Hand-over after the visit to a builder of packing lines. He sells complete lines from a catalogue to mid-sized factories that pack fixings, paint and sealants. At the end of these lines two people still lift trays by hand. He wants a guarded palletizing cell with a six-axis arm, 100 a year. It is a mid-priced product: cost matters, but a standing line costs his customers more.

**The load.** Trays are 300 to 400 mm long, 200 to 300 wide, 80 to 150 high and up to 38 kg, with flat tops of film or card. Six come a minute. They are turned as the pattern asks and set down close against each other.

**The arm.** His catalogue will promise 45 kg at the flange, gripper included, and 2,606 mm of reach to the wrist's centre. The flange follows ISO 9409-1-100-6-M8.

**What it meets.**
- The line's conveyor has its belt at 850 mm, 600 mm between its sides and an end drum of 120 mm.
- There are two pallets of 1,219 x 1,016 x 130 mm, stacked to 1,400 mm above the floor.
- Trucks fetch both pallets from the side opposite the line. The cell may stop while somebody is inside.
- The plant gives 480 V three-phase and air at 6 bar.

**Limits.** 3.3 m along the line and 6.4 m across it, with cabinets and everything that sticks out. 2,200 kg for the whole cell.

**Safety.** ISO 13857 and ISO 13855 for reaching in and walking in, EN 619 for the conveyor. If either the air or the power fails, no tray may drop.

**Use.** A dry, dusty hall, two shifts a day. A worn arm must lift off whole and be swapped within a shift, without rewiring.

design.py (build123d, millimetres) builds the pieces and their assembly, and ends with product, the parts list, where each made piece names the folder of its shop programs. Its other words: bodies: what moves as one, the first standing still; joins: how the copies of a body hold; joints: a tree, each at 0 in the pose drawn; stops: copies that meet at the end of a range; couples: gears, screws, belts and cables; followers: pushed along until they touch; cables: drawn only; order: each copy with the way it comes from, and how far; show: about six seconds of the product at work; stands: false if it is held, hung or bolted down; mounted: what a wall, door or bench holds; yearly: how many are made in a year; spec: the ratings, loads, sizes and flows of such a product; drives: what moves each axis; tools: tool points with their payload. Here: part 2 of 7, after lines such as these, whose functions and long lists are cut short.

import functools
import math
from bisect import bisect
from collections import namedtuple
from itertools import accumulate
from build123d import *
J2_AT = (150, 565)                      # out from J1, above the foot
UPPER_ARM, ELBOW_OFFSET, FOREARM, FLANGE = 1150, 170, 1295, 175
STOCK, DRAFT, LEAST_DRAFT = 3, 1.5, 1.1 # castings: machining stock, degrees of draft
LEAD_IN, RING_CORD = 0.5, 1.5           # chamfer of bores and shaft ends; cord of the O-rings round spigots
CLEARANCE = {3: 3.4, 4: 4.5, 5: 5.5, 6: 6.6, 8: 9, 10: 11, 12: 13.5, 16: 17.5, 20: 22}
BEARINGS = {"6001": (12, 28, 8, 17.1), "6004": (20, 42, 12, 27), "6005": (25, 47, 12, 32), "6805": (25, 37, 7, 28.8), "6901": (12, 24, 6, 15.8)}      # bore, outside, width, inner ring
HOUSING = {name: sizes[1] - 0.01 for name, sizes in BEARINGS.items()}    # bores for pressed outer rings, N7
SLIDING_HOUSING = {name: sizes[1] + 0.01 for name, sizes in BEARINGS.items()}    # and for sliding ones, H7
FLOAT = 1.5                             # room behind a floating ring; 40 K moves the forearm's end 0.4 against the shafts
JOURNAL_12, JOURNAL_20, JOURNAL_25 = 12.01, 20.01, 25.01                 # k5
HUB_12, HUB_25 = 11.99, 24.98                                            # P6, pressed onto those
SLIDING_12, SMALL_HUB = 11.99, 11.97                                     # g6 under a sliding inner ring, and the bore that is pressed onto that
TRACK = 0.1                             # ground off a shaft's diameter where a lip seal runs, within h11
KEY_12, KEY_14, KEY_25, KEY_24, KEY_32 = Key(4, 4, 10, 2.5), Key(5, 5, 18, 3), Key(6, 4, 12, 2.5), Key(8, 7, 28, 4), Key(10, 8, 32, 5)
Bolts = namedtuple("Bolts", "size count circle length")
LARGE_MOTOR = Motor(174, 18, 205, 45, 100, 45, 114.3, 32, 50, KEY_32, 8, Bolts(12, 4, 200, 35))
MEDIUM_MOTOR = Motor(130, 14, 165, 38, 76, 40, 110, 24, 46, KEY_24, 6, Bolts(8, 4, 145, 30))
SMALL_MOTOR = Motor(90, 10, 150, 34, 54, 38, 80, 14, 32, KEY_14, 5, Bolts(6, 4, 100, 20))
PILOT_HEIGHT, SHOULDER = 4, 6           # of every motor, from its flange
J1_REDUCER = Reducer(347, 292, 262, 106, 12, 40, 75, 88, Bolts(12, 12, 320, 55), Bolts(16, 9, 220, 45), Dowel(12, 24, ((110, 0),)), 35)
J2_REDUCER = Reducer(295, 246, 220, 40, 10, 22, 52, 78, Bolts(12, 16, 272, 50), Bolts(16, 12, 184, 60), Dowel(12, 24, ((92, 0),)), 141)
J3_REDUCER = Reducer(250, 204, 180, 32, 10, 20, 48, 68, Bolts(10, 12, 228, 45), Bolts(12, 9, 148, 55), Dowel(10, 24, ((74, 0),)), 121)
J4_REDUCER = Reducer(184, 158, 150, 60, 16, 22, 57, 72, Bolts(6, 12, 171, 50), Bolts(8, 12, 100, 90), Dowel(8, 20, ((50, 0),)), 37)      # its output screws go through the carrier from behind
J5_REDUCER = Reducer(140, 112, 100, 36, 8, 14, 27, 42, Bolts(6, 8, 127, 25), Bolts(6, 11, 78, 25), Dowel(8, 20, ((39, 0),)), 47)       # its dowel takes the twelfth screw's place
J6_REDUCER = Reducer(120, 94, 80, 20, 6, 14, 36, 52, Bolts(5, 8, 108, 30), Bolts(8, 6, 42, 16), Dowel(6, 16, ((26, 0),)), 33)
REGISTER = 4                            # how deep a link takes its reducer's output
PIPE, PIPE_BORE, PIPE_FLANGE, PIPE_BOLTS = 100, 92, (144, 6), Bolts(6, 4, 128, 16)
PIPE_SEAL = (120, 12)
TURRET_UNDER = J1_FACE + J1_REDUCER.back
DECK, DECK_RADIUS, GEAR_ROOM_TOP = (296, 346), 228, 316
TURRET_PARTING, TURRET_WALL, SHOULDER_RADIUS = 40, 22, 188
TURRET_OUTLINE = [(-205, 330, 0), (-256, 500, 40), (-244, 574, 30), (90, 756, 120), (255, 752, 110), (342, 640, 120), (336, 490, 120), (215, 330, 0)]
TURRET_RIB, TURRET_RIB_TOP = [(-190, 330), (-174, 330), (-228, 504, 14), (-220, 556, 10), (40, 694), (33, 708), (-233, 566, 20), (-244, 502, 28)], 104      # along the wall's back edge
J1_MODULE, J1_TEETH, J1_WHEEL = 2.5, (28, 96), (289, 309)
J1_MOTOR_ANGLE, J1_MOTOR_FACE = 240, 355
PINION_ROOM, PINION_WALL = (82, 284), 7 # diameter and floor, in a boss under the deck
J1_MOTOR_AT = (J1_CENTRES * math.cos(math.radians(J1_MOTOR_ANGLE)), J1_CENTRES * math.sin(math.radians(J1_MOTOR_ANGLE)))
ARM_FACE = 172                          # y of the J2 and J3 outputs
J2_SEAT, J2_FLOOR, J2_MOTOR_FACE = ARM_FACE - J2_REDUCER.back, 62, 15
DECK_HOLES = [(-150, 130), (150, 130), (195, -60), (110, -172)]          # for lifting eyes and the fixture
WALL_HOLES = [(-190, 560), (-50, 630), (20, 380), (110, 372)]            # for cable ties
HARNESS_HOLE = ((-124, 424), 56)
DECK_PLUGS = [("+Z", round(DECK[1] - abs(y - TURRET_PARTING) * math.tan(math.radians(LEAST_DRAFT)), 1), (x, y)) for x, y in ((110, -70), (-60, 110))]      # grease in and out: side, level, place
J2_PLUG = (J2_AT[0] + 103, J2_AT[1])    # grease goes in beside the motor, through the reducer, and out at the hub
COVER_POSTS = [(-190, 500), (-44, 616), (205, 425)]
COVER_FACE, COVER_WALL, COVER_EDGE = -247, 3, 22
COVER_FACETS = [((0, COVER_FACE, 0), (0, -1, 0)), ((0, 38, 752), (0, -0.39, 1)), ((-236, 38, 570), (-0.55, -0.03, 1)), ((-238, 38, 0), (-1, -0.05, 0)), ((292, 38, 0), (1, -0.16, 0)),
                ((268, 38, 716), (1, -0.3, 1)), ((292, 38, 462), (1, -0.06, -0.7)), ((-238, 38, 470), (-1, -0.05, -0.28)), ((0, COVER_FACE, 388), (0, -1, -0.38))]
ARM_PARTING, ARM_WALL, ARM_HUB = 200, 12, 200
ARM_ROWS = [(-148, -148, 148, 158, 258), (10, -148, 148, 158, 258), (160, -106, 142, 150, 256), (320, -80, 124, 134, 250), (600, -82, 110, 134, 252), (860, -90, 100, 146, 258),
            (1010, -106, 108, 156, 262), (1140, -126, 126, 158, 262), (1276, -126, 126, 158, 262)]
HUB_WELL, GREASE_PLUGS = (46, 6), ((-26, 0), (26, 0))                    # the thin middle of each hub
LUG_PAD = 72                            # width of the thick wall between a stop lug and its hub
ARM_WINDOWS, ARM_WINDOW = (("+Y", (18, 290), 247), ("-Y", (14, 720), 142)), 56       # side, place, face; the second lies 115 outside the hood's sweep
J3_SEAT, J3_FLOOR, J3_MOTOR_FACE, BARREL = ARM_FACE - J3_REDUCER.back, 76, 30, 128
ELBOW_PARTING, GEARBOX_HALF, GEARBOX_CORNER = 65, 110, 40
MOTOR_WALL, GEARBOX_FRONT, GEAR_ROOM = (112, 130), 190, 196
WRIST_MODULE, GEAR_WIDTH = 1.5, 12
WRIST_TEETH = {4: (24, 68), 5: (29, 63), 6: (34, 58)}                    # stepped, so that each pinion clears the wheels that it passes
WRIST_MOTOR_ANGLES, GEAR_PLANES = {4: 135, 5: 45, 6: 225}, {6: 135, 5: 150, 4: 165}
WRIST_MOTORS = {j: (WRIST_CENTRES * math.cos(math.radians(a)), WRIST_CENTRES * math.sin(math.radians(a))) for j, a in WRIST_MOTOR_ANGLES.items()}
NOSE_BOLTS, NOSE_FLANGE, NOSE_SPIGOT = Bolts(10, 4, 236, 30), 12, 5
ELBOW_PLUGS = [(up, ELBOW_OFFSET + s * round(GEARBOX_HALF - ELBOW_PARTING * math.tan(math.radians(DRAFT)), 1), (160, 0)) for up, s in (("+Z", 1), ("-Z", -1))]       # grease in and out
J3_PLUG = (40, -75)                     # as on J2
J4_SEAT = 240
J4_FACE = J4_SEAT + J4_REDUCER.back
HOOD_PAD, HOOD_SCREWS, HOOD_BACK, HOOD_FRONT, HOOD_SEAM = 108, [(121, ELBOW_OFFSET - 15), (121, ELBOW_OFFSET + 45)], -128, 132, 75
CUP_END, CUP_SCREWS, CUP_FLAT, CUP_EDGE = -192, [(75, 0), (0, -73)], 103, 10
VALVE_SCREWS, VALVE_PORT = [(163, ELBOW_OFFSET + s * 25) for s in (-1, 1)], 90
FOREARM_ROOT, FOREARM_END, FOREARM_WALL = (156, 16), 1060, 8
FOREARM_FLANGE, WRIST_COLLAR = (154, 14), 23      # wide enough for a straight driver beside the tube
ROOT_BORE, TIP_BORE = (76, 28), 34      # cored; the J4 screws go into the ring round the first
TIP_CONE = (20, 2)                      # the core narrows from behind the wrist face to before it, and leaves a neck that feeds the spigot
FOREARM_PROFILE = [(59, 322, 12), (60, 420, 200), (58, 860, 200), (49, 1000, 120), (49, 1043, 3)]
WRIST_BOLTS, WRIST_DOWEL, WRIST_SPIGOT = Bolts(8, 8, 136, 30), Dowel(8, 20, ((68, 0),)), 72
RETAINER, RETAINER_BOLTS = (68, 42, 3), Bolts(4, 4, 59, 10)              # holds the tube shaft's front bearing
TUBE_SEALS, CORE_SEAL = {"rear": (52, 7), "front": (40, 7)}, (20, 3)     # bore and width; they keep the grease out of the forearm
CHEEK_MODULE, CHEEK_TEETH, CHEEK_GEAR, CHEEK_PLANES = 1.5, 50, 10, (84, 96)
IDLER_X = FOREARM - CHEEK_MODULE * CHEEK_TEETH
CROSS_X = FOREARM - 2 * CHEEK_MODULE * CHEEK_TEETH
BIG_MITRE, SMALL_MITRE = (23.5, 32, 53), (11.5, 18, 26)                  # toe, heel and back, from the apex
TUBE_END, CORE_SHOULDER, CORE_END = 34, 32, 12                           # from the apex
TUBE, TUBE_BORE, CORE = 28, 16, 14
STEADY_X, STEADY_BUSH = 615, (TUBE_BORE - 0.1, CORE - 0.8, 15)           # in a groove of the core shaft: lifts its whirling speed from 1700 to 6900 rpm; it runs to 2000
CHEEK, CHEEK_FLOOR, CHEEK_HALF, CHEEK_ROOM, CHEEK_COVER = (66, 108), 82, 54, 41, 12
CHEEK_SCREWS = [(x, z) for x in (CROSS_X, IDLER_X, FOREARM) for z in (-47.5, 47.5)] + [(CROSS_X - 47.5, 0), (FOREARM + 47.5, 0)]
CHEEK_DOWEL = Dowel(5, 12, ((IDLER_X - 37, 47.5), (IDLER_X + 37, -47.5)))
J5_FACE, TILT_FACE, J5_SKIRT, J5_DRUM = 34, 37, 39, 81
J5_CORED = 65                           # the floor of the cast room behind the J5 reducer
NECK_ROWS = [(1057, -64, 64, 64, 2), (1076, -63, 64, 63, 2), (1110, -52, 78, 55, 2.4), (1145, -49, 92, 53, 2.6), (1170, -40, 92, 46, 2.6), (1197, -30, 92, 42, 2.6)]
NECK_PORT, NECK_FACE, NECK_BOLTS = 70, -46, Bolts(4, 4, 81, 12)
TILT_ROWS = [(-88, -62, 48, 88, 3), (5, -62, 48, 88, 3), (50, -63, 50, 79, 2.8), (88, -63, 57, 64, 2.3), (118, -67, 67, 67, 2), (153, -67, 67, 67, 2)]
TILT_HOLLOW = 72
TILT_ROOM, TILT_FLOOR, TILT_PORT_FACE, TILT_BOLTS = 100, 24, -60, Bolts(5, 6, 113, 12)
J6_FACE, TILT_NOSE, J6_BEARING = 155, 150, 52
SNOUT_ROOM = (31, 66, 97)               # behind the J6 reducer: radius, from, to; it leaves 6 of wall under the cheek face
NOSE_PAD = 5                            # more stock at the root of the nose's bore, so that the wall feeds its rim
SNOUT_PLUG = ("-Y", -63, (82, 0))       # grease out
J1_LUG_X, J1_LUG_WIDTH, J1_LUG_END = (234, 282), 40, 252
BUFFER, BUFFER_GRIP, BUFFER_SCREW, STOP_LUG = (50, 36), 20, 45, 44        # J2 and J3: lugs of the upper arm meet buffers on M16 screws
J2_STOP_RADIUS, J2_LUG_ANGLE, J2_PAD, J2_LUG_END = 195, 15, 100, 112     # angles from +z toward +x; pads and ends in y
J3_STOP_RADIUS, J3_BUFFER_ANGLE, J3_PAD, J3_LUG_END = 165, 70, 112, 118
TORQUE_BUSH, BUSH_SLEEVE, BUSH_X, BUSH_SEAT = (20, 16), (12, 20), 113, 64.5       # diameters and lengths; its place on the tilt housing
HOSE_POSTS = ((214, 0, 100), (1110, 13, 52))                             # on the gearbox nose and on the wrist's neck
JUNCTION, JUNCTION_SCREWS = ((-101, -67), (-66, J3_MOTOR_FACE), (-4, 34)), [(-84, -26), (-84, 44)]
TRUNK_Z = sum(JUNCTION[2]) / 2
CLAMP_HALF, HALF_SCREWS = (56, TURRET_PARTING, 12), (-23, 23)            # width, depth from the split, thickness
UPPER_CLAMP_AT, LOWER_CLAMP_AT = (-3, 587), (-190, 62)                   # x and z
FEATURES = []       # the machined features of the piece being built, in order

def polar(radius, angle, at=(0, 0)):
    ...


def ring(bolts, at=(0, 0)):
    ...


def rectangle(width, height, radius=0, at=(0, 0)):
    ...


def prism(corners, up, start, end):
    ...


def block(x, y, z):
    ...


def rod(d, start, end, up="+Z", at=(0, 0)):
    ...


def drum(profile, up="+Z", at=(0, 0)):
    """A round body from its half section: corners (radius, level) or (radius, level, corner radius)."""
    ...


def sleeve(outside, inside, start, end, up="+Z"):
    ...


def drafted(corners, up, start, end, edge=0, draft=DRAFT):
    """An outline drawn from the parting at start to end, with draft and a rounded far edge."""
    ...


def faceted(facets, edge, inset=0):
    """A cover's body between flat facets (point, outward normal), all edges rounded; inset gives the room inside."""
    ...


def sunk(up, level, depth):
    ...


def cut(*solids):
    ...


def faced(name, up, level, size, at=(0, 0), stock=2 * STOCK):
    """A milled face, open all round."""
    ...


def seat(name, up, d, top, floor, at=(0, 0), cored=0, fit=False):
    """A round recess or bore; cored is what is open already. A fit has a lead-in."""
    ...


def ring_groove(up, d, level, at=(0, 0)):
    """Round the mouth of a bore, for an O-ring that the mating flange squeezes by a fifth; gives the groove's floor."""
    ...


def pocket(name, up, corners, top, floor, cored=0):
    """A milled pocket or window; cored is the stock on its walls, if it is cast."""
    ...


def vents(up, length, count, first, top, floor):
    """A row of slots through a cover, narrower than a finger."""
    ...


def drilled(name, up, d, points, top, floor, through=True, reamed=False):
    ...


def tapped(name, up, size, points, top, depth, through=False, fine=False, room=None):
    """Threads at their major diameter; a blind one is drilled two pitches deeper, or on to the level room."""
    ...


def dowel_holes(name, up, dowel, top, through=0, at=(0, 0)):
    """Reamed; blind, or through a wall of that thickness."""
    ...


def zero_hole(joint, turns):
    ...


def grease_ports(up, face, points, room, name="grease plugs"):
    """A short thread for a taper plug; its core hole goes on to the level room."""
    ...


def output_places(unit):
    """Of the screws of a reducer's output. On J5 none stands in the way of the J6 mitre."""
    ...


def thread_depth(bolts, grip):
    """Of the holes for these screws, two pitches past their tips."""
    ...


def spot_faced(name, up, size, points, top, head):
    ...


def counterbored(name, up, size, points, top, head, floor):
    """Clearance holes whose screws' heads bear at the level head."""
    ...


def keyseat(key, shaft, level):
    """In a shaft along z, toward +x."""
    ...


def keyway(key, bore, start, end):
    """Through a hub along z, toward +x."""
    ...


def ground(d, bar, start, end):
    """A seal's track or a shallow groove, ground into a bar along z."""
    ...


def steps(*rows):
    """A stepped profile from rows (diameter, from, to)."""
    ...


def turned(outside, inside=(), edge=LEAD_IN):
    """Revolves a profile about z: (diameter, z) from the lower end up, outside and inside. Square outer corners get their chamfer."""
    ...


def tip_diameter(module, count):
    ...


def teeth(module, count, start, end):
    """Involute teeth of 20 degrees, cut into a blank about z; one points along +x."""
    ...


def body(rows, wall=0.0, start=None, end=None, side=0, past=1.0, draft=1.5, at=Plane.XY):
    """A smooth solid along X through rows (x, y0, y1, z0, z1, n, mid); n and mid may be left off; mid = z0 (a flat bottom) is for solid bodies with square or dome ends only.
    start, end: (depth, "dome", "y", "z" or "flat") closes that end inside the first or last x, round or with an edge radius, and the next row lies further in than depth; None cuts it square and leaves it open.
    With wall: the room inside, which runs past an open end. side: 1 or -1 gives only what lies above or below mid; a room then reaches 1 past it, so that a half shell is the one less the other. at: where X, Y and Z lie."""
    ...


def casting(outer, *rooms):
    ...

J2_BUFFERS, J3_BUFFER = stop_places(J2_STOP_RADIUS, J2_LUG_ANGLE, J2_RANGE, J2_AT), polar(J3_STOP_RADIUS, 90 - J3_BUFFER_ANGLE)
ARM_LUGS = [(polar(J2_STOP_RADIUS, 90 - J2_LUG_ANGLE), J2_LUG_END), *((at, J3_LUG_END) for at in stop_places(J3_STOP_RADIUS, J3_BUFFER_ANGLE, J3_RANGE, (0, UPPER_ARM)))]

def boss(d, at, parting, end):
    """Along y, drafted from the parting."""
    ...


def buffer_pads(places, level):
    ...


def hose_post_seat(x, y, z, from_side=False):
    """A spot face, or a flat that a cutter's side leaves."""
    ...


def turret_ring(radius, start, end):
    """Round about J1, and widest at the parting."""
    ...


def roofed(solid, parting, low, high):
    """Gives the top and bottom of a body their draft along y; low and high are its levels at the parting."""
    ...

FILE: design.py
@functools.cache
def turret_casting():
    (x, z), (pinion_x, pinion_y), half, (inner, outer) = J2_AT, J1_MOTOR_AT, PINION_ROOM[0] / 2 + PINION_WALL, J1_LUG_X
    pinion_boss = [(pinion_x - half - 4, TURRET_PARTING), (pinion_x - half, pinion_y - half, half - 1), (pinion_x + half, pinion_y - half, half - 1), (pinion_x + half + 4, TURRET_PARTING)]
    lug = [(200, DECK[0] + 3), (inner, DECK[0] + 3, 4), (inner, J1_LUG_END, 6), (outer, J1_LUG_END, 6), (outer, DECK[1] - 2, 30), (200, DECK[1] - 2)]
    with BuildPart() as cast:
        deck = turret_ring(DECK_RADIUS, DECK[0] - 1, DECK[1] + 1)
        add(roofed(deck.fillet(10, deck.edges().group_by(Axis.Z)[-1]), TURRET_PARTING, DECK[0], DECK[1]))
        add(roofed(turret_ring(J1_REDUCER.outside / 2 + 8, TURRET_UNDER - 10, DECK[1] - 12), TURRET_PARTING, TURRET_UNDER - 5.5, DECK[1]))
        add(drafted(rectangle(186, 56, 6, (J1_MOTOR_AT[0], J1_MOTOR_FACE - 20)), "+Y", TURRET_PARTING, J1_MOTOR_AT[1] - 90, 5))       # the J1 motor's pad
        add(roofed(prism(pinion_boss, "+Z", TURRET_UNDER, DECK[1] - 12), TURRET_PARTING, PINION_ROOM[1] - PINION_WALL - 5, DECK[1]))
        add([drafted(lug, "+Y", TURRET_PARTING, TURRET_PARTING + s * J1_LUG_WIDTH / 2) for s in (-1, 1)])
        add([boss(BUFFER[0] + 2, at, TURRET_PARTING, J2_PAD + STOCK) for at in J2_BUFFERS])
        add(drafted(TURRET_OUTLINE, "+Y", TURRET_PARTING, TURRET_PARTING + TURRET_WALL, 8, 4))
        add(drafted([(-10, 330, 0), (20, 500, 0), (300, 500, 0), (190, 330, 0)], "+Y", TURRET_PARTING, TURRET_PARTING + 2 * TURRET_WALL, 10, 4))      # the buttress under the shoulder
        add(drafted(TURRET_RIB, "+Y", TURRET_PARTING, TURRET_RIB_TOP, 3))
        add(drum([(0, J2_MOTOR_FACE - STOCK), (116, J2_MOTOR_FACE - STOCK, 5), (124, TURRET_PARTING), (SHOULDER_RADIUS - 14, TURRET_PARTING), (SHOULDER_RADIUS - 30, J2_SEAT + STOCK, 10), (0, J2_SEAT + STOCK)], "+Y", (x, z)))
    return cast.part


def turret_rooms():
    gears = drum([(0, TURRET_UNDER - 40), (J1_REDUCER.pilot / 2 - STOCK, TURRET_UNDER - 40), (J1_REDUCER.pilot / 2 - STOCK - 2, GEAR_ROOM_TOP, 8), (0, GEAR_ROOM_TOP)])
    pilot, hole = J2_REDUCER.pilot / 2 - STOCK, LARGE_MOTOR.pilot / 2 - STOCK
    shoulder = drum([(0, J2_MOTOR_FACE - 5), (hole, J2_MOTOR_FACE - 5), (hole - 1, TURRET_PARTING), (hole, J2_FLOOR), (pilot - 2, J2_FLOOR, 8), (pilot, J2_SEAT + 5), (0, J2_SEAT + 5)], "+Y", J2_AT)
    return gears, shoulder


def make_turret():
    with BuildPart() as turret:
        casting(turret_casting(), *turret_rooms())
        drilled("deck holes", "+Z", 8, DECK_HOLES, DECK[1], DECK[0] - 1)
        drilled("wall holes", "-Y", 8, WALL_HOLES, TURRET_PARTING, TURRET_PARTING + 2 * TURRET_WALL)
        tapped("cover posts", "-Y", 6, COVER_POSTS, TURRET_PARTING, 14)
        tapped("harness clamp", "-Y", 5, [(UPPER_CLAMP_AT[0] + x, UPPER_CLAMP_AT[1]) for x in HALF_SCREWS], TURRET_PARTING, 12)
        for up, level, at in DECK_PLUGS:
            grease_ports(up, level, [at], GEAR_ROOM_TOP - 1, "deck plugs")
        seat("J1 face", "-Z", J1_REDUCER.outside + 43, TURRET_UNDER - 2 * STOCK, TURRET_UNDER, cored=J1_REDUCER.pilot - 12)
        seat("J1 pilot", "-Z", J1_REDUCER.pilot, TURRET_UNDER, TURRET_UNDER + 16, cored=J1_REDUCER.pilot - 12, fit=True)
        tapped("J1 case screws", "-Z", 12, ring(J1_REDUCER.case_bolts), TURRET_UNDER, thread_depth(J1_REDUCER.case_bolts, J1_REDUCER.back - J1_REDUCER.front))
        seat("cable pipe bore", "-Z", PIPE + 6, GEAR_ROOM_TOP - 1, J1_MOTOR_FACE + 10)
        seat("pipe seal seat", "-Z", PIPE_SEAL[0], GEAR_ROOM_TOP, GEAR_ROOM_TOP + PIPE_SEAL[1], cored=PIPE + 6, fit=True)
        pocket("J1 motor face", "+Z", rectangle(210, 188, 12, (J1_MOTOR_AT[0], J1_MOTOR_AT[1] - 5)), J1_MOTOR_FACE + 9, J1_MOTOR_FACE)      # runs out over the pad's three free edges
        seat("J1 motor pilot", "+Z", LARGE_MOTOR.pilot, J1_MOTOR_FACE, J1_MOTOR_FACE - 10, J1_MOTOR_AT, fit=True)
        seat("J1 pinion room", "+Z", PINION_ROOM[0], J1_MOTOR_FACE - 10, PINION_ROOM[1], J1_MOTOR_AT)
        tapped("J1 motor screws", "+Z", 12, ring(LARGE_MOTOR.bolts, J1_MOTOR_AT), J1_MOTOR_FACE, thread_depth(LARGE_MOTOR.bolts, LARGE_MOTOR.flange))
        faced("J2 face", "+Y", J2_SEAT, (330, 330), J2_AT, STOCK)
        seat("J2 pilot", "+Y", J2_REDUCER.pilot, J2_SEAT, ARM_FACE - J2_REDUCER.tail - 2, J2_AT, cored=J2_REDUCER.pilot - 12, fit=True)
        tapped("J2 case screws", "+Y", 12, ring(J2_REDUCER.case_bolts, J2_AT), J2_SEAT, thread_depth(J2_REDUCER.case_bolts, J2_REDUCER.back - J2_REDUCER.front))
        seat("harness hole", "+Y", HARNESS_HOLE[1], TURRET_PARTING + TURRET_WALL, TURRET_PARTING - 1, HARNESS_HOLE[0])
        buffer_pads(J2_BUFFERS, J2_PAD)
        seat("J2 motor face", "-Y", 236, J2_MOTOR_FACE - STOCK, J2_MOTOR_FACE, J2_AT, cored=LARGE_MOTOR.pilot - 10)
        seat("J2 motor pilot", "-Y", LARGE_MOTOR.pilot, J2_MOTOR_FACE, J2_MOTOR_FACE + 10, J2_AT, cored=LARGE_MOTOR.pilot - 10, fit=True)
        tapped("J2 motor screws", "-Y", 12, ring(LARGE_MOTOR.bolts, J2_AT), J2_MOTOR_FACE, thread_depth(LARGE_MOTOR.bolts, LARGE_MOTOR.flange))
        grease_ports("-Y", J2_MOTOR_FACE, [J2_PLUG], J2_FLOOR)
        zero_hole(1, True)
        zero_hole(2, False)
    return turret.part


def arm_rows():
    return [(*row, 4, ARM_PARTING) for row in ARM_ROWS]


ALONG_ARM = Plane((0, 0, 0), (0, 0, 1), (0, 1, 0))
ARM_HUBS = (((0, 0), J2_REDUCER), ((0, UPPER_ARM), J3_REDUCER))


@functools.cache
def upper_arm_casting():
    return body(arm_rows(), start=(ARM_ROWS[0][2], "z"), end=(ARM_ROWS[-1][2], "z"), at=ALONG_ARM).fuse(*[boss(STOP_LUG, at, ARM_FACE + 4, end) for at, end in ARM_LUGS])


def lug_pad(at):
    """The wall is thicker behind each stop lug, and all the way from there to its hub."""
    hub = min((centre for centre, _ in ARM_HUBS), key=lambda centre: math.dist(centre, at))
    half, angle = LUG_PAD / 2, math.degrees(math.atan2(at[1] - hub[1], at[0] - hub[0]))
    tip = polar(half, angle, at)
    corners = [polar(half, angle - 90, hub), (*polar(half, angle - 90, tip), half - 2), (*polar(half, angle + 90, tip), half - 2), polar(half, angle + 90, hub)]
    return drafted(corners, "+Y", 100, ARM_FACE + 8, 2)


def upper_arm_rooms():
    shank = body(arm_rows(), ARM_WALL, start=(ARM_ROWS[0][2], "z"), end=(ARM_ROWS[-1][2], "z"), at=ALONG_ARM) & block((-200, 200), (100, 300), (105, UPPER_ARM - 90))
    shank = shank.cut(*[drum([(0, 100), (unit.outside / 2 + 14, 100), (unit.outside / 2 + 14, ARM_FACE + 6, 6), (unit.output / 2 + 22, ARM_FACE + 10, 8), (unit.output / 2 + 22, 300), (0, 300)], "+Y", at) for at, unit in ARM_HUBS])
    shank = shank.cut(*[lug_pad(at) for at, _ in ARM_LUGS])
    windows = [rod(ARM_WINDOW - 2 * STOCK, ARM_PARTING, sunk(up, face, -12), up, at) for up, at, face in ARM_WINDOWS]
    hubs = [drum([(0, ARM_HUB + 1), (HUB_WELL[0], ARM_HUB + 1), (HUB_WELL[0] + 4, ARM_HUB + 9), (unit.output / 2 + 2, ARM_HUB + 9, 4), (unit.output / 2 + 8, 280), (0, 280)], "+Y", at) for at, unit in ARM_HUBS]
    wells = [drum([(0, 150), (HUB_WELL[0] + 4, 150), (HUB_WELL[0], ARM_FACE + HUB_WELL[1], 4), (0, ARM_FACE + HUB_WELL[1])], "+Y", at) for at, unit in ARM_HUBS]
    return shank.fuse(*windows), *hubs, *wells


def make_upper_arm():
    with BuildPart() as arm:
        casting(upper_arm_casting(), *upper_arm_rooms())
        for at, unit in ARM_HUBS:
            grease_ports("+Y", ARM_HUB + 1, [(at[0] + x, at[1] + z) for x, z in GREASE_PLUGS], ARM_FACE + HUB_WELL[1])
            seat("hub face", "-Y", unit.outside + 10, ARM_FACE - 22, ARM_FACE - REGISTER, at, cored=2 * HUB_WELL[0] - 4)
            seat("carrier register", "-Y", unit.output, ARM_FACE - REGISTER, ARM_FACE, at, cored=2 * HUB_WELL[0] - 4, fit=True)
            drilled("carrier screws", "-Y", CLEARANCE[unit.output_bolts.size], ring(unit.output_bolts, at), ARM_FACE, ARM_HUB + 9)
            dowel_holes("carrier dowel", "-Y", unit.dowel, ARM_FACE, at=at)
            seat("screw face", "+Y", unit.output - 6, ARM_HUB + 9, ARM_HUB + 6, at, cored=2 * HUB_WELL[0] - 4)
        for up, at, face in ARM_WINDOWS:
            seat("grommet face", up, ARM_WINDOW + 16, sunk(up, face, -8), face, at, cored=ARM_WINDOW - 8)
            seat("harness window", up, ARM_WINDOW, face, sunk(up, face, 16), at, cored=ARM_WINDOW - 8)
        zero_hole(2, True)
        zero_hole(3, False)
    return arm.part


def gearbox_outline(grow=0):
    """Seen along the forearm, with the draft of the elbow housing."""
    half, slope = GEARBOX_HALF + grow, math.tan(math.radians(DRAFT))
    far, near = half - (half + ELBOW_PARTING) * slope, half - (half - ELBOW_PARTING) * slope
    return [(-half, -far, GEARBOX_CORNER), (ELBOW_PARTING, -half, 0), (half, -near, GEARBOX_CORNER), (half, near, GEARBOX_CORNER), (ELBOW_PARTING, half, 0), (-half, far, GEARBOX_CORNER)]


@functools.cache
def elbow_housing_casting():
    back, front, fall = MOTOR_WALL[0] - 5.5, GEARBOX_FRONT + 5.5, 200 * math.tan(math.radians(LEAST_DRAFT))
    web = [(66, -106, 0), (GEARBOX_FRONT - 4, 40, 60), (GEARBOX_FRONT - 4, 110, 0), (116, 150, 0), (40, 118, 0)]
    with BuildPart() as cast:
        add(prism([(y, z + ELBOW_OFFSET, r) for y, z, r in gearbox_outline()], "+X", back, front))
        add(prism([(back + fall, ELBOW_PARTING - 200), (front - fall, ELBOW_PARTING - 200), (front, ELBOW_PARTING), (front - fall, ELBOW_PARTING + 200), (back + fall, ELBOW_PARTING + 200), (back, ELBOW_PARTING)], "+Z", 0, 400), mode=Mode.INTERSECT)
        add(drum([(0, J3_MOTOR_FACE - STOCK), (BARREL - 1.5, J3_MOTOR_FACE - STOCK), (BARREL, ELBOW_PARTING), (BARREL - 2, J3_SEAT + STOCK), (0, J3_SEAT + STOCK)], "+Y"))
        add([drafted(web, "+Y", ELBOW_PARTING, end, 6, 3) for end in (J3_MOTOR_FACE + 12, J3_SEAT - 26)])
        add(boss(BUFFER[0] + 2, J3_BUFFER, ELBOW_PARTING, J3_PAD + STOCK))
    return cast.part

def elbow_housing_rooms():
    gears = drum([(0, MOTOR_WALL[1] + STOCK), (GEAR_ROOM / 2 - STOCK - 2, MOTOR_WALL[1] + STOCK, 5), (GEAR_ROOM / 2 - STOCK, GEARBOX_FRONT + 50), (0, GEARBOX_FRONT + 50)], "+X", (0, ELBOW_OFFSET))
    pilot, hole = J3_REDUCER.pilot / 2 - STOCK, MEDIUM_MOTOR.pilot / 2 - STOCK
    return gears, drum([(0, J3_MOTOR_FACE - 5), (hole, J3_MOTOR_FACE - 5), (hole - 1.5, ELBOW_PARTING), (hole - 1, J3_FLOOR), (pilot - 2, J3_FLOOR, 6), (pilot, J3_SEAT + 5), (0, J3_SEAT + 5)], "+Y")


def make_elbow_housing():
    axis = (0, ELBOW_OFFSET)
    motors = [(y, z + ELBOW_OFFSET) for y, z in WRIST_MOTORS.values()]
    with BuildPart() as housing:
        casting(elbow_housing_casting(), *elbow_housing_rooms())
        faced("J3 face", "+Y", J3_SEAT, (260, 260), stock=STOCK)
        seat("J3 pilot", "+Y", J3_REDUCER.pilot, J3_SEAT, ARM_FACE - J3_REDUCER.tail - 2, cored=J3_REDUCER.pilot - 12, fit=True)
        tapped("J3 case screws", "+Y", 10, ring(J3_REDUCER.case_bolts), J3_SEAT, thread_depth(J3_REDUCER.case_bolts, J3_REDUCER.back - J3_REDUCER.front))
        pocket("hood pad", "+Y", rectangle(36, 210, 12, (HOOD_FRONT - 12, ELBOW_OFFSET + 18)), GEARBOX_HALF, HOOD_PAD)
        tapped("hood screws", "+Y", 5, HOOD_SCREWS, HOOD_PAD, 11)
        buffer_pads([J3_BUFFER], J3_PAD)
        faced("gearbox face", "+X", GEARBOX_FRONT, (230, 230), axis)
        seat("gear room", "+X", GEAR_ROOM, ring_groove("+X", GEAR_ROOM, GEARBOX_FRONT, axis), MOTOR_WALL[1], axis, fit=True)
        seat("J6 shaft bearing seat", "+X", SLIDING_HOUSING["6901"], MOTOR_WALL[1], MOTOR_WALL[1] - BEARINGS["6901"][2] - FLOAT, axis, fit=True)
        for at in motors:
            seat("pinion hole", "+X", tip_diameter(WRIST_MODULE, WRIST_TEETH[6][0]) + 2, MOTOR_WALL[1], MOTOR_WALL[0] - 8, at)
        tapped("nose screws", "+X", NOSE_BOLTS.size, ring(NOSE_BOLTS, axis), GEARBOX_FRONT, thread_depth(NOSE_BOLTS, NOSE_FLANGE))
        for at in motors:
            pocket("motor face", "-X", rectangle(104, 104, 12, at), MOTOR_WALL[0] - 2 * STOCK, MOTOR_WALL[0])
        for at in motors:
            seat("motor pilot", "-X", SMALL_MOTOR.pilot, MOTOR_WALL[0], MOTOR_WALL[0] + PILOT_HEIGHT + 1, at, cored=50, fit=True)
        tapped("motor screws", "-X", 6, [p for at in motors for p in ring(SMALL_MOTOR.bolts, at)], MOTOR_WALL[0], thread_depth(SMALL_MOTOR.bolts, SMALL_MOTOR.flange))
        seat("J3 motor face", "-Y", 224, J3_MOTOR_FACE - STOCK, J3_MOTOR_FACE, cored=MEDIUM_MOTOR.pilot - 10)
        seat("J3 motor pilot", "-Y", MEDIUM_MOTOR.pilot, J3_MOTOR_FACE, J3_MOTOR_FACE + 8, cored=MEDIUM_MOTOR.pilot - 10, fit=True)
        tapped("J3 motor screws", "-Y", 8, ring(MEDIUM_MOTOR.bolts), J3_MOTOR_FACE, thread_depth(MEDIUM_MOTOR.bolts, MEDIUM_MOTOR.flange))
        tapped("J3 cover posts", "-Y", 6, CUP_SCREWS, J3_MOTOR_FACE, 14)
        tapped("junction screws", "-Y", 4, JUNCTION_SCREWS, J3_MOTOR_FACE, 10)
        grease_ports("-Y", J3_MOTOR_FACE, [J3_PLUG], J3_FLOOR)
        faced("hood and valve pad", "-Y", -HOOD_PAD, (110, 200), (150, ELBOW_OFFSET), STOCK)
        tapped("hood screws", "-Y", 5, HOOD_SCREWS, -HOOD_PAD, 11)
        tapped("valve screws", "-Y", 5, VALVE_SCREWS, -HOOD_PAD, 8)
        for up, level, at in ELBOW_PLUGS:
            grease_ports(up, level, [at], sunk(up, ELBOW_OFFSET, 1 - GEAR_ROOM / 2))
        zero_hole(3, True)
    return housing.part


def nose_flange(grow):
    return [(y, z, r) for y, z, r in rectangle(2 * (HOOD_PAD - 2 + grow), 2 * (HOOD_PAD - 2 + grow), GEARBOX_CORNER - 8)]


@functools.cache
def nose_casting():
    """The gearbox's front, which carries the J4 reducer."""
    back = GEARBOX_FRONT - STOCK - NOSE_SPIGOT
    with BuildPart() as cast:
        add(drafted(nose_flange(0), "+X", back, GEARBOX_FRONT + NOSE_FLANGE + 2, 4))
        add(drum([(0, back), (105, back), (104, GEARBOX_FRONT + 24, 30), (J4_REDUCER.outside / 2 + 2, J4_SEAT + STOCK), (0, J4_SEAT + STOCK)], "+X"))
    return cast.part


def nose_rooms():
    return [drum([(0, GEARBOX_FRONT - 10), (88, GEARBOX_FRONT - 10), (87, GEARBOX_FRONT + 12, 8), (J4_REDUCER.pilot / 2 - STOCK, J4_SEAT - 22, 8), (J4_REDUCER.pilot / 2 - STOCK - 1, J4_SEAT + 5), (0, J4_SEAT + 5)], "+X")]


def spigot(name, up, d, top, floor, reach, at=(0, 0)):
    """A milled face out to the diameter reach, with a spigot left standing in it."""
    FEATURES.append(dict(kind="spigot", name=name, up=up, d=d, top=top, floor=floor, reach=reach, at=at))
    cut(drum([(d / 2, floor), (reach / 2, floor), (reach / 2, top), (d / 2 - LEAD_IN, top), (d / 2, sunk(up, top, LEAD_IN))], up, at))


def make_gearbox_nose():
    unit = J4_REDUCER
    with BuildPart() as nose:
        casting(nose_casting(), *nose_rooms())
        faced("spigot end", "-X", GEARBOX_FRONT - NOSE_SPIGOT, (220, 220), stock=STOCK)
        spigot("joint face", "-X", GEAR_ROOM - 0.16, GEARBOX_FRONT - NOSE_SPIGOT, GEARBOX_FRONT, 284)
        faced("J4 face", "+X", J4_SEAT, (200, 200), stock=STOCK)
        seat("J4 pilot", "+X", unit.pilot, J4_SEAT, J4_FACE - unit.tail - 2, cored=unit.pilot - 12, fit=True)
        tapped("J4 case screws", "+X", 6, ring(unit.case_bolts), J4_SEAT, thread_depth(unit.case_bolts, unit.back - unit.front))
        counterbored("nose screws", "+X", NOSE_BOLTS.size, ring(NOSE_BOLTS), GEARBOX_FRONT + NOSE_FLANGE + 2, GEARBOX_FRONT + NOSE_FLANGE, GEARBOX_FRONT)
        hose_post_seat(*HOSE_POSTS[0])
        zero_hole(4, False)
    return nose.part


FOREARM_BACK, FOREARM_TIP = J4_FACE - REGISTER, CROSS_X - BIG_MITRE[2]
SCREW_FACE = (101, FOREARM_END - FOREARM_FLANGE[1])      # under the wrist screws' heads: inner diameter, and x


@functools.cache
def forearm_casting():
    root, front = FOREARM_ROOT[0] / 2, FOREARM_FLANGE[0] / 2
    back, tip, spigot_radius = FOREARM_BACK - STOCK, FOREARM_TIP + STOCK, WRIST_SPIGOT / 2 + STOCK
    return drum([(0, back), (root + 1, back), (root + 2, J4_FACE + 8), (root + 1, J4_FACE + FOREARM_ROOT[1] + 2), (FOREARM_PROFILE[0][0], J4_FACE + FOREARM_ROOT[1] + STOCK, 3), *FOREARM_PROFILE[1:-1],
                 (FOREARM_PROFILE[-1][0], FOREARM_END - FOREARM_FLANGE[1] - STOCK, 3), (front - 1, FOREARM_END - FOREARM_FLANGE[1] - 2), (front, FOREARM_END - 7), (front - 1, FOREARM_END + STOCK - 1),
                 (spigot_radius + 1, FOREARM_END + STOCK + 1), (spigot_radius, tip), (0, tip)], "+X")


def forearm_rooms():
    inner, root, tip = [(r - FOREARM_WALL, x, 100) for r, x, _ in FOREARM_PROFILE[1:-1]], ROOT_BORE[0] / 2, TIP_BORE / 2
    ring_end = J4_FACE + ROOT_BORE[1]
    return [drum([(0, FOREARM_BACK - 76), (root, FOREARM_BACK - 70), (root, ring_end, 8), (inner[0][0] - 1, ring_end + 20, 12), *inner,
                  (inner[-1][0] - 2, FOREARM_END - TIP_CONE[0], 10), (tip, FOREARM_END + TIP_CONE[1], 8), (tip, FOREARM_TIP + 60), (0, FOREARM_TIP + 63)], "+X")]


def make_forearm():
    unit, shoulder, (seal, seal_width) = J4_REDUCER, FOREARM_TIP - BEARINGS["6005"][2], TUBE_SEALS["front"]
    with BuildPart() as forearm:
        casting(forearm_casting(), *forearm_rooms())
        faced("root face", "-X", FOREARM_BACK, (170, 170), stock=STOCK)
        seat("carrier register", "-X", unit.output, FOREARM_BACK, J4_FACE, cored=ROOT_BORE[0], fit=True)
        tapped("carrier screws", "-X", unit.output_bolts.size, output_places(unit), J4_FACE, thread_depth(unit.output_bolts, unit.tail))
        dowel_holes("carrier dowel", "-X", unit.dowel, J4_FACE)
        cut(sleeve(200, SCREW_FACE[0], SCREW_FACE[1] - 8, SCREW_FACE[1], "+X"))
        faced("spigot end", "+X", FOREARM_TIP, (84, 84), stock=STOCK)
        spigot("wrist face", "+X", WRIST_SPIGOT - 0.04, FOREARM_TIP, FOREARM_END, FOREARM_FLANGE[0] + 8)
        seat("shaft bearing seat", "+X", SLIDING_HOUSING["6005"], FOREARM_TIP, shoulder, cored=TIP_BORE, fit=True)
        seat("seal seat", "+X", seal, shoulder, shoulder - seal_width, cored=TIP_BORE, fit=True)
        tapped("retainer screws", "+X", RETAINER_BOLTS.size, ring(RETAINER_BOLTS), FOREARM_TIP, thread_depth(RETAINER_BOLTS, RETAINER[2]))
        drilled("wrist screws", "+X", CLEARANCE[WRIST_BOLTS.size], ring(WRIST_BOLTS), FOREARM_END, SCREW_FACE[1])
        dowel_holes("wrist dowel", "+X", WRIST_DOWEL, FOREARM_END, FOREARM_FLANGE[1])
        zero_hole(4, True)
    return forearm.part


def cheek_outline(half):
    return rectangle(FOREARM - CROSS_X + 2 * half, 2 * half, half, (IDLER_X, 0))


@functools.cache
def wrist_housing_casting():
    rows = [(x, y0, y1, -half, half, n, 0) for x, y0, y1, half, n in NECK_ROWS]
    with BuildPart() as cast:
        add(body(rows, end=(22, "dome")))
        add(drum([(0, FOREARM_END - STOCK), (FOREARM_FLANGE[0] / 2, FOREARM_END - STOCK), (FOREARM_FLANGE[0] / 2, FOREARM_END + WRIST_COLLAR, 4), (52, FOREARM_END + WRIST_COLLAR + 12), (0, FOREARM_END + WRIST_COLLAR + 12)], "+X"))
        cheek = prism(cheek_outline(CHEEK_HALF), "+Y", CHEEK[0] - 8, CHEEK[1] + STOCK)
        add(cheek.fillet(18, cheek.faces().sort_by(Axis.Y)[0].edges()) & prism([(CHEEK[0] - 8, 0), (CHEEK[0] - 2, -100), (200, -100), (200, 100), (CHEEK[0] - 2, 100)], "+X", 1000, 1400))
        add(drum([(0, J5_SKIRT - STOCK - 1), (J5_DRUM, J5_SKIRT - STOCK - 1), (J5_DRUM, 88, 10), (40, 98), (0, 98)], "+Y", (FOREARM, 0)))
        add(drum([(0, NECK_FACE - STOCK), (46, NECK_FACE - STOCK), (48, 0), (0, 0)], "+Y", (CROSS_X, 0)))
    return cast.part


def wrist_housing_rooms():
    bore, port = WRIST_SPIGOT / 2 - STOCK, NECK_PORT / 2 - STOCK
    mitres = drum([(0, FOREARM_END - 44), (bore, FOREARM_END - 40), (bore, CROSS_X - 20), (0, CROSS_X - 20)], "+X").fuse(
        drum([(0, NECK_FACE - 44), (port, NECK_FACE - 40), (port, BIG_MITRE[2] - STOCK - 1, 4), (0, BIG_MITRE[2] - STOCK - 1)], "+Y", (CROSS_X, 0)))
    flange, pilot, ledge = J5_REDUCER.outside / 2 - STOCK, J5_REDUCER.pilot / 2 - STOCK, J5_FACE + J5_REDUCER.back - STOCK
    reducer = drum([(0, -6), (flange, 0), (flange, ledge, 4), (pilot, ledge), (pilot, J5_CORED, 4), (0, J5_CORED)], "+Y", (FOREARM, 0))
    return mitres, reducer, prism(cheek_outline(CHEEK_ROOM - STOCK), "+Y", CHEEK_FLOOR + STOCK, CHEEK[1] + 40)


def make_wrist_housing():
    unit, cross, centre, bearing = J5_REDUCER, (CROSS_X, 0), (FOREARM, 0), BEARINGS["6005"]
    back = BIG_MITRE[2]
    with BuildPart() as housing:
        casting(wrist_housing_casting(), *wrist_housing_rooms())
        faced("cover face", "+Y", CHEEK[1], (270, 120), (IDLER_X, 0), STOCK)
        pocket("gear room", "+Y", cheek_outline(CHEEK_ROOM), CHEEK[1], CHEEK_FLOOR)
        seat("cross shaft bore", "+Y", 41, CHEEK_FLOOR, back - STOCK - 2, cross)
        seat("cross shaft bearing seat", "+Y", SLIDING_HOUSING["6005"], CHEEK_FLOOR, CHEEK_FLOOR - bearing[2], cross, cored=41, fit=True)
        seat("idler pin seat", "+Y", SMALL_HUB, CHEEK_FLOOR, CHEEK_FLOOR - 10, (IDLER_X, 0), fit=True)
        seat("J5 input hole", "+Y", 54, CHEEK_FLOOR, J5_CORED - 1, centre)
        tapped("cover screws", "+Y", 5, CHEEK_SCREWS, CHEEK[1], 10)
        dowel_holes("cover dowels", "+Y", CHEEK_DOWEL, CHEEK[1])
        seat("skirt", "-Y", 2 * J5_DRUM + 14, J5_SKIRT - STOCK - 1, J5_SKIRT, centre, cored=unit.outside - 10)
        seat("J5 flange room", "-Y", unit.outside + 1, J5_SKIRT, J5_FACE + unit.back, centre, cored=50)
        seat("J5 pilot", "-Y", unit.pilot, J5_FACE + unit.back, J5_FACE + unit.tail + 1, centre, cored=50, fit=True)
        tapped("J5 case screws", "-Y", 6, ring(unit.case_bolts, centre), J5_FACE + unit.back, thread_depth(unit.case_bolts, unit.back - unit.front))      # blind: 5 of wall stay under the gear room
        seat("port face", "-Y", 98, NECK_FACE - 13, NECK_FACE, cross, cored=NECK_PORT - 10)
        seat("mitre room", "-Y", NECK_PORT, ring_groove("-Y", NECK_PORT, NECK_FACE, cross), back - 8, cross, cored=NECK_PORT - 2 * STOCK)
        seat("mitre room floor", "-Y", NECK_PORT, back - 8, back - 1, cross, cored=30)
        seat("cross shaft bearing seat", "-Y", SLIDING_HOUSING["6005"], back - 1, back + bearing[2], cross, cored=41, fit=True)
        tapped("port screws", "-Y", NECK_BOLTS.size, ring(NECK_BOLTS, cross), NECK_FACE, 9)
        faced("forearm face", "-X", FOREARM_END, (FOREARM_FLANGE[0] + 8, FOREARM_FLANGE[0] + 8), stock=STOCK)
        seat("forearm bore", "-X", WRIST_SPIGOT, ring_groove("-X", WRIST_SPIGOT, FOREARM_END), CROSS_X - 18, cored=WRIST_SPIGOT - 10, fit=True)
        tapped("forearm screws", "-X", WRIST_BOLTS.size, ring(WRIST_BOLTS), FOREARM_END, thread_depth(WRIST_BOLTS, FOREARM_FLANGE[1]))
        dowel_holes("forearm dowel", "-X", WRIST_DOWEL, FOREARM_END)
        hose_post_seat(*HOSE_POSTS[1], from_side=True)
        zero_hole(5, False)
    return housing.part


@functools.cache
def tilt_housing_casting():
    rows = [(x, y0, y1, -half, half, n, 0) for x, y0, y1, half, n in TILT_ROWS]
    with BuildPart() as cast:
        add(body(rows, start=(TILT_ROWS[0][3], "y")))
        add(drum([(0, TILT_PORT_FACE - 4), (63, TILT_PORT_FACE - 4, 2), (70, -30), (0, -30)], "+Y"))
    return cast.part


def tilt_housing_rooms():
    hollow = drum([(0, TILT_PORT_FACE + 18), (TILT_HOLLOW, TILT_PORT_FACE + 24, 18), (TILT_HOLLOW, TILT_FLOOR - STOCK, 18), (0, TILT_FLOOR - STOCK)], "+Y") & block((-100, TILT_ROOM / 2 - STOCK - 1), (-100, 100), (-100, 100))
    mitres = hollow.fuse(drum([(0, TILT_PORT_FACE - 45), (20, TILT_PORT_FACE - 44), (TILT_ROOM / 2 - STOCK, TILT_PORT_FACE - 40), (TILT_ROOM / 2 - STOCK, TILT_FLOOR - STOCK), (0, TILT_FLOOR - STOCK)], "+Y"))
    flange, (radius, start, end) = J6_REDUCER.outside / 2 - STOCK, SNOUT_ROOM
    snout = drum([(0, start), (radius - 1, start, 6), (radius, end, 4), (J6_REDUCER.pilot / 2 - STOCK, J6_FACE - J6_REDUCER.tail), (J6_REDUCER.pilot / 2 - STOCK, J6_FACE - J6_REDUCER.back + STOCK),
                  (flange - NOSE_PAD, J6_FACE - J6_REDUCER.back + STOCK), (flange, TILT_NOSE + STOCK), (flange, TILT_NOSE + 40), (0, TILT_NOSE + 46)], "+X")
    return mitres, snout


def make_tilt_housing():
    unit = J6_REDUCER
    with BuildPart() as housing:
        casting(tilt_housing_casting(), *tilt_housing_rooms())
        seat("cheek face", "+Y", 2 * J5_DRUM + 16, TILT_FACE + 24, TILT_FACE)
        seat("carrier register", "+Y", J5_REDUCER.output, TILT_FACE, J5_FACE, fit=True)
        drilled("carrier screws", "+Y", CLEARANCE[6], output_places(J5_REDUCER), J5_FACE, TILT_FLOOR - STOCK)
        dowel_holes("carrier dowel", "+Y", J5_REDUCER.dowel, J5_FACE, J5_FACE - TILT_FLOOR)
        seat("torque bush seat", "+Y", TORQUE_BUSH[0] + 4, BUSH_SEAT + STOCK + 1, BUSH_SEAT, (BUSH_X, 0))
        tapped("torque bush screw", "+Y", 6, [(BUSH_X, 0)], BUSH_SEAT, 12)
        seat("cap face", "-Y", 134, TILT_PORT_FACE - 7, TILT_PORT_FACE, cored=TILT_ROOM - 10)
        seat("mitre room", "-Y", TILT_ROOM, ring_groove("-Y", TILT_ROOM, TILT_PORT_FACE), TILT_FLOOR)
        seat("through shaft hole", "-Y", 19, TILT_FLOOR, J5_FACE + 1)
        seat("through shaft bearing seat", "-Y", HOUSING["6901"], TILT_FLOOR, CORE_SHOULDER, cored=19, fit=True)
        tapped("cap screws", "-Y", TILT_BOLTS.size, ring(TILT_BOLTS), TILT_PORT_FACE, 10)
        faced("nose", "+X", TILT_NOSE, (140, 140), stock=STOCK)
        seat("J6 flange room", "+X", unit.outside + 1, TILT_NOSE, J6_FACE - unit.back, cored=80)
        seat("J6 pilot", "+X", unit.pilot, J6_FACE - unit.back, J6_FACE - unit.tail - 1, cored=80, fit=True)
        seat("input shaft bearing bore", "+X", SLIDING_HOUSING["6004"], SNOUT_ROOM[1], TILT_ROOM / 2 - 5.5, fit=True)      # the J6 mitre passes through it
        tapped("J6 case screws", "+X", 5, ring(unit.case_bolts), J6_FACE - unit.back, thread_depth(unit.case_bolts, unit.back - unit.front))
        grease_ports(*SNOUT_PLUG[:2], [SNOUT_PLUG[2]], 2 - SNOUT_ROOM[0])
        zero_hole(5, True)
        zero_hole(6, False)
    return housing.part


# ================================================================ Covers
def shoulder_cover_body(inset=0):
    """It runs on past its two open sides, where it is trimmed."""
    return faceted([*COVER_FACETS, ((0, 120, 0), (0, 1, 0)), ((0, 0, DECK[1] - 45), (0, 0, -1))], COVER_EDGE, inset)


COVER_RIM, COVER_HEM, COVER_SEAT = TURRET_PARTING - 2, DECK[1] + 3, COVER_FACE + 0.5


def make_shoulder_cover():
    """Over the J1 and J2 motors; open toward the turret's wall and deck."""
    with BuildPart() as cover:
        add(shoulder_cover_body())
        cut(shoulder_cover_body(COVER_WALL))
        add(block((-400, 400), (-400, COVER_RIM), (COVER_HEM, 900)), mode=Mode.INTERSECT)
        drilled("post screws", "-Y", CLEARANCE[6], COVER_POSTS, COVER_FACE, COVER_FACE + COVER_WALL)
        spot_faced("washer seats", "-Y", 16, COVER_POSTS, COVER_FACE, COVER_SEAT)
        vents("+X", 110, 6, (-105, 520), 280, 254)
    return cover.part


HOOD_SIDE, COVER_SLOPE = HOOD_PAD + 1.3 + COVER_WALL, math.tan(math.radians(DRAFT))
HOOD_SEAT, LEAD_HOLE = HOOD_SIDE - 1.2, 26


def hood_body(inset=0):
    """It widens toward its open front, and runs on past that and its open underside."""
    half, top = HOOD_SIDE, ELBOW_OFFSET + GEARBOX_HALF + 3 + COVER_WALL
    sides = [facet for s in (1, -1) for facet in (((HOOD_FRONT, s * half, 0), (-COVER_SLOPE, s, 0)), ((HOOD_BACK, s * (half - 20), 0), (-0.35, s, 0)))]
    return faceted([*sides, ((HOOD_FRONT, 0, top), (-COVER_SLOPE, 0, 1)), ((HOOD_BACK, 0, 0), (-1, 0, 0)), ((HOOD_BACK, 0, top - 26), (-0.4, 0, 1)),
                    ((250, 0, 0), (1, 0, 0)), ((HOOD_BACK, 0, HOOD_SEAM - 40), (-COVER_SLOPE, 0, -1))], 36, inset)


def make_hood():
    """Over the three wrist motors; it drops on from above."""
    with BuildPart() as hood:
        add(hood_body())
        cut(hood_body(COVER_WALL))
        add(block((-200, HOOD_FRONT), (-200, 200), (HOOD_SEAM, 400)), mode=Mode.INTERSECT)
        seat("notch for the barrel", "+Y", 2 * BARREL + 4, HOOD_SIDE, 60, cored=2 * HOOD_SEAM - 20)
        vents("+Y", 90, 3, (40, 185), HOOD_SIDE, HOOD_SIDE - 8)
        seat("valve lead hole", "-Y", LEAD_HOLE, -HOOD_SIDE, 8 - HOOD_SIDE, (VALVE_PORT, ELBOW_OFFSET))
        for up in ("+Y", "-Y"):
            drilled("hood screws", up, CLEARANCE[5], HOOD_SCREWS, sunk(up, 0, -HOOD_SIDE), sunk(up, 0, 5 - HOOD_SIDE))
            spot_faced("screw seats", up, 6, HOOD_SCREWS, sunk(up, 0, -HOOD_SIDE), sunk(up, 0, -HOOD_SEAT))
    return hood.part


def cup_body(wall=0):
    """It runs on past its rim."""
    inset = CUP_EDGE
    wide, end = BARREL - 2 - inset, CUP_END + inset
    cup = drum([(0, end), (wide - 16, end, 28 - inset), (wide - 2.5, -60, 300), (wide + 0.6, J3_MOTOR_FACE + 20), (0, J3_MOTOR_FACE + 20)], "+Y")
    for corner, normal in (((CUP_FLAT - inset, J3_MOTOR_FACE, 0), (1, -COVER_SLOPE, 0)), ((0, J3_MOTOR_FACE, HOOD_SEAM - 0.5 - inset), (0, -COVER_SLOPE, 1))):
        cup = cup.split(Plane(corner, z_dir=normal), Keep.BOTTOM)
    return cup.offset_3d([], CUP_EDGE - wall, kind=Kind.ARC)


CUP_RIM, CUP_SEAT = J3_MOTOR_FACE - STOCK - 1, CUP_END + 0.5
CUP_ENTRY, CUP_EXIT = (-56, TRUNK_Z), (-74, -73)        # ends of two slots, open to the rim, so that the cover goes on over the harness: (y, z) in the back, (x, y) in the top


def make_j3_cover():
    """Over the J3 motor, on two posts."""
    with BuildPart() as cover:
        add(cup_body())
        cut(cup_body(COVER_WALL), block((-200, 200), (CUP_RIM, 100), (-200, 200)))
        drilled("post screws", "-Y", CLEARANCE[6], CUP_SCREWS, CUP_END, CUP_END + COVER_WALL)
        spot_faced("washer seats", "-Y", 16, CUP_SCREWS, CUP_END, CUP_SEAT)
        vents("+X", 70, 3, (-105, -25), CUP_FLAT - 1, CUP_FLAT - 10)
        pocket("harness entry", "-X", rectangle(CUP_RIM - CUP_ENTRY[0] + 32, 32, 15, ((CUP_ENTRY[0] + CUP_RIM + 32) / 2, CUP_ENTRY[1])), -BARREL, 14 - BARREL)
        pocket("harness exit", "+Z", rectangle(44, CUP_RIM - CUP_EXIT[1] + 44, 15, (CUP_EXIT[0], (CUP_EXIT[1] + CUP_RIM) / 2)), HOOD_SEAM, HOOD_SEAM - 8)
    return cover.part


# ================================================================ Gears, shafts and small turned pieces of the arm
def pinion_length(joint):
    return GEAR_PLANES[joint] + GEAR_WIDTH + 1 - MOTOR_WALL[0] - SHOULDER


def make_wrist_pinion(joint):
    """z from the motor shaft's shoulder; the hub's length sets the plane in which it meshes."""
    end = pinion_length(joint)
    start = end - GEAR_WIDTH - 2
    with BuildPart() as pinion:
        turned(steps((28, 0, start), (tip_diameter(WRIST_MODULE, WRIST_TEETH[joint][0]), start, end)), steps((SMALL_MOTOR.shaft, 0, end)))
        keyway(SMALL_MOTOR.key, SMALL_MOTOR.shaft, 0, end)
        teeth(WRIST_MODULE, WRIST_TEETH[joint][0], start, end)
    return pinion.part


J1_PINION = (J1_MOTOR_FACE - SHOULDER - J1_WHEEL[1] - 2, 48, J1_MOTOR_FACE - SHOULDER - J1_WHEEL[0] + 2)       # teeth from, washer's seat, end

def make_j1_pinion():
    start, washer, end = J1_PINION
    with BuildPart() as pinion:
        turned(steps((50, 0, start), (tip_diameter(J1_MODULE, J1_TEETH[0]), start, end)), steps((LARGE_MOTOR.shaft, 0, washer), (46, washer, end)))
        keyway(LARGE_MOTOR.key, LARGE_MOTOR.shaft, 0, washer)
        teeth(J1_MODULE, J1_TEETH[0], start, end)
    return pinion.part


WHEELS = {j: tip_diameter(WRIST_MODULE, counts[1]) for j, counts in WRIST_TEETH.items()}
J4_INPUT, J4_GEAR_BOLTS, J5_INPUT, J5_GEAR_BOLTS, GEAR_RECESS = J4_REDUCER.bore - 0.4, Bolts(5, 4, 50, 16), 46, Bolts(4, 4, 32, 10), 2
J4_GEAR_SEAT = GEAR_PLANES[4] + GEAR_WIDTH - GEAR_RECESS
TUBE_SHOULDER = J4_GEAR_SEAT - FLOAT
TUBE_BEARING = TUBE_SHOULDER - BEARINGS["6805"][2]


def make_j4_gear():
    """Screwed to the J4 reducer's hollow input; the tube shaft's rear bearing floats in it."""
    recess = GEAR_WIDTH - GEAR_RECESS
    with BuildPart() as gear:
        turned(steps((WHEELS[4], 0, GEAR_WIDTH)), steps((SLIDING_HOUSING["6805"], 0, recess), (J4_INPUT, recess, GEAR_WIDTH)))
        counterbored("input screws", "-Z", J4_GEAR_BOLTS.size, ring(J4_GEAR_BOLTS), 0, 5.5, recess)
        teeth(WRIST_MODULE, WRIST_TEETH[4][1], 0, GEAR_WIDTH)
    return gear.part


def make_j5_gear():
    end = TUBE_BEARING - GEAR_PLANES[5]
    with BuildPart() as gear:
        turned(steps((WHEELS[5], 0, GEAR_WIDTH), (32, GEAR_WIDTH, end - 0.6), (28.6, end - 0.6, end)), steps((HUB_25, 0, end)))
        keyway(KEY_25, 25, 0, end)
        teeth(WRIST_MODULE, WRIST_TEETH[5][1], 0, GEAR_WIDTH)
    return gear.part


def make_j6_gear():
    hub = MOTOR_WALL[1] - GEAR_PLANES[6]
    with BuildPart() as gear:
        turned(steps((16.6, hub, hub + 0.6), (20, hub + 0.6, 0), (WHEELS[6], 0, GEAR_WIDTH)), steps((HUB_12, hub, GEAR_WIDTH)))
        keyway(KEY_12, 12, hub, GEAR_WIDTH)
        teeth(WRIST_MODULE, WRIST_TEETH[6][1], 0, GEAR_WIDTH)
    return gear.part


BIG_MITRE_KEY, SMALL_MITRE_KEY = 43, 19.5        # the keys' middles, from the apex
J5_GEAR_KEY, J6_GEAR_KEY = GEAR_PLANES[5] + 10, GEAR_PLANES[6] + 4
TUBE_SEAL_X = {"rear": J4_FACE - TUBE_SEALS["rear"][1], "front": FOREARM_TIP - BEARINGS["6005"][2] - TUBE_SEALS["front"][1]}


def make_tube_shaft():
    """Drives J5 through the forearm; z is the forearm's x. The tube is bought with its bore drawn to H9, for the steady bush."""
    back, front, end = GEAR_PLANES[5], FOREARM_TIP - BEARINGS["6005"][2], CROSS_X - TUBE_END
    with BuildPart() as shaft:
        turned(steps((JOURNAL_25, back, TUBE_SHOULDER), (TUBE, TUBE_SHOULDER, front), (JOURNAL_25, front, end)), steps((CORE_SEAL[0], back, back + CORE_SEAL[1]), (TUBE_BORE, back + CORE_SEAL[1], end)))
        keyseat(KEY_25, 25, J5_GEAR_KEY)
        keyseat(KEY_25, 25, CROSS_X - BIG_MITRE_KEY)
        for side, x in TUBE_SEAL_X.items():
            ground(TUBE - TRACK, TUBE, x - 4, min(x + TUBE_SEALS[side][1] + 4, front))
    return shaft.part


CORE_BACK = MOTOR_WALL[1] - BEARINGS["6901"][2]


def make_core_shaft():
    """Drives J6 through the tube shaft."""
    back, front = GEAR_PLANES[6] + GEAR_WIDTH, CROSS_X - CORE_SHOULDER
    with BuildPart() as shaft:
        turned(steps((JOURNAL_12, CORE_BACK, back), (CORE, back, front), (SLIDING_12, front, CROSS_X - CORE_END)))
        keyseat(KEY_12, 12, J6_GEAR_KEY)
        keyseat(KEY_12, 12, CROSS_X - SMALL_MITRE_KEY)
        ground(CORE - TRACK, CORE, back, GEAR_PLANES[5] + CORE_SEAL[1] + 4)
        ground(STEADY_BUSH[1], CORE, STEADY_X - 0.1, STEADY_X + STEADY_BUSH[2] + 0.1)
    return shaft.part


def make_steady_bush():
    """A guide ring, slit to spring into its groove."""
    outside, inside, width = STEADY_BUSH
    return solid_of(sleeve(outside, inside, 0, width), less=[block((0, outside), (-0.5, 0.5), (0, width))])


def make_retainer():
    """Clamps the outer ring of the tube shaft's front bearing."""
    outside, inside, thick = RETAINER
    with BuildPart() as retainer:
        with BuildSketch():
            Circle(outside / 2)
            Circle(inside / 2, mode=Mode.SUBTRACT)
            with Locations(*ring(RETAINER_BOLTS)):
                Circle(CLEARANCE[RETAINER_BOLTS.size] / 2, mode=Mode.SUBTRACT)
        extrude(amount=thick)
    return retainer.part


CHEEK_TIP = tip_diameter(CHEEK_MODULE, CHEEK_TEETH)


def make_cross_tube():
    """z is the wrist's y: the big mitre at one end, the first gear of the J5 train at the other."""
    start, end = CHEEK_PLANES[0], CHEEK_PLANES[0] + CHEEK_GEAR
    with BuildPart() as shaft:
        turned(steps((JOURNAL_25, TUBE_END, CHEEK_FLOOR), (31, CHEEK_FLOOR, start), (CHEEK_TIP, start, end)), steps((TUBE_BORE, TUBE_END, end)))
        keyseat(KEY_25, 25, BIG_MITRE_KEY)
        teeth(CHEEK_MODULE, CHEEK_TEETH, start, end)
    return shaft.part


def make_gear_shaft():
    """First and last of the J6 train: one runs in the cross tube, one through the J5 reducer."""
    start, end = CHEEK_PLANES[1], CHEEK_PLANES[1] + CHEEK_GEAR
    with BuildPart() as shaft:
        turned(steps((SLIDING_12, CORE_END, CORE_SHOULDER), (CORE, CORE_SHOULDER, start), (CHEEK_TIP, start, end), (15.5, end, CHEEK[1]), (JOURNAL_12, CHEEK[1], CHEEK[1] + BEARINGS["6901"][2])))
        keyseat(KEY_12, 12, SMALL_MITRE_KEY)
        teeth(CHEEK_MODULE, CHEEK_TEETH, start, end)
    return shaft.part


def make_idler():
    with BuildPart() as gear:
        turned(steps((CHEEK_TIP, 0, CHEEK_GEAR)), steps((HOUSING["6001"], 0, CHEEK_GEAR - 1.5), (24, CHEEK_GEAR - 1.5, CHEEK_GEAR)))
        teeth(CHEEK_MODULE, CHEEK_TEETH, 0, CHEEK_GEAR)
    return gear.part


IDLER_COLLAR = (CHEEK_PLANES[0] + CHEEK_GEAR - 1.5, CHEEK_PLANES[1] + 1.5)


def make_idler_pin():
    with BuildPart() as pin:
        turned(steps((SLIDING_12, CHEEK_FLOOR - 10, IDLER_COLLAR[0]), (16, *IDLER_COLLAR), (SLIDING_12, IDLER_COLLAR[1], CHEEK[1] + 6)))
    return pin.part


def make_j5_input_gear():
    with BuildPart() as gear:
        turned(steps((CHEEK_TIP, 0, CHEEK_GEAR)), steps((J5_INPUT, 0, GEAR_RECESS), (TUBE_BORE, GEAR_RECESS, CHEEK_GEAR)))
        counterbored("input screws", "+Z", J5_GEAR_BOLTS.size, ring(J5_GEAR_BOLTS), CHEEK_GEAR, CHEEK_GEAR - 4.5, GEAR_RECESS)
        teeth(CHEEK_MODULE, CHEEK_TEETH, 0, CHEEK_GEAR)
    return gear.part
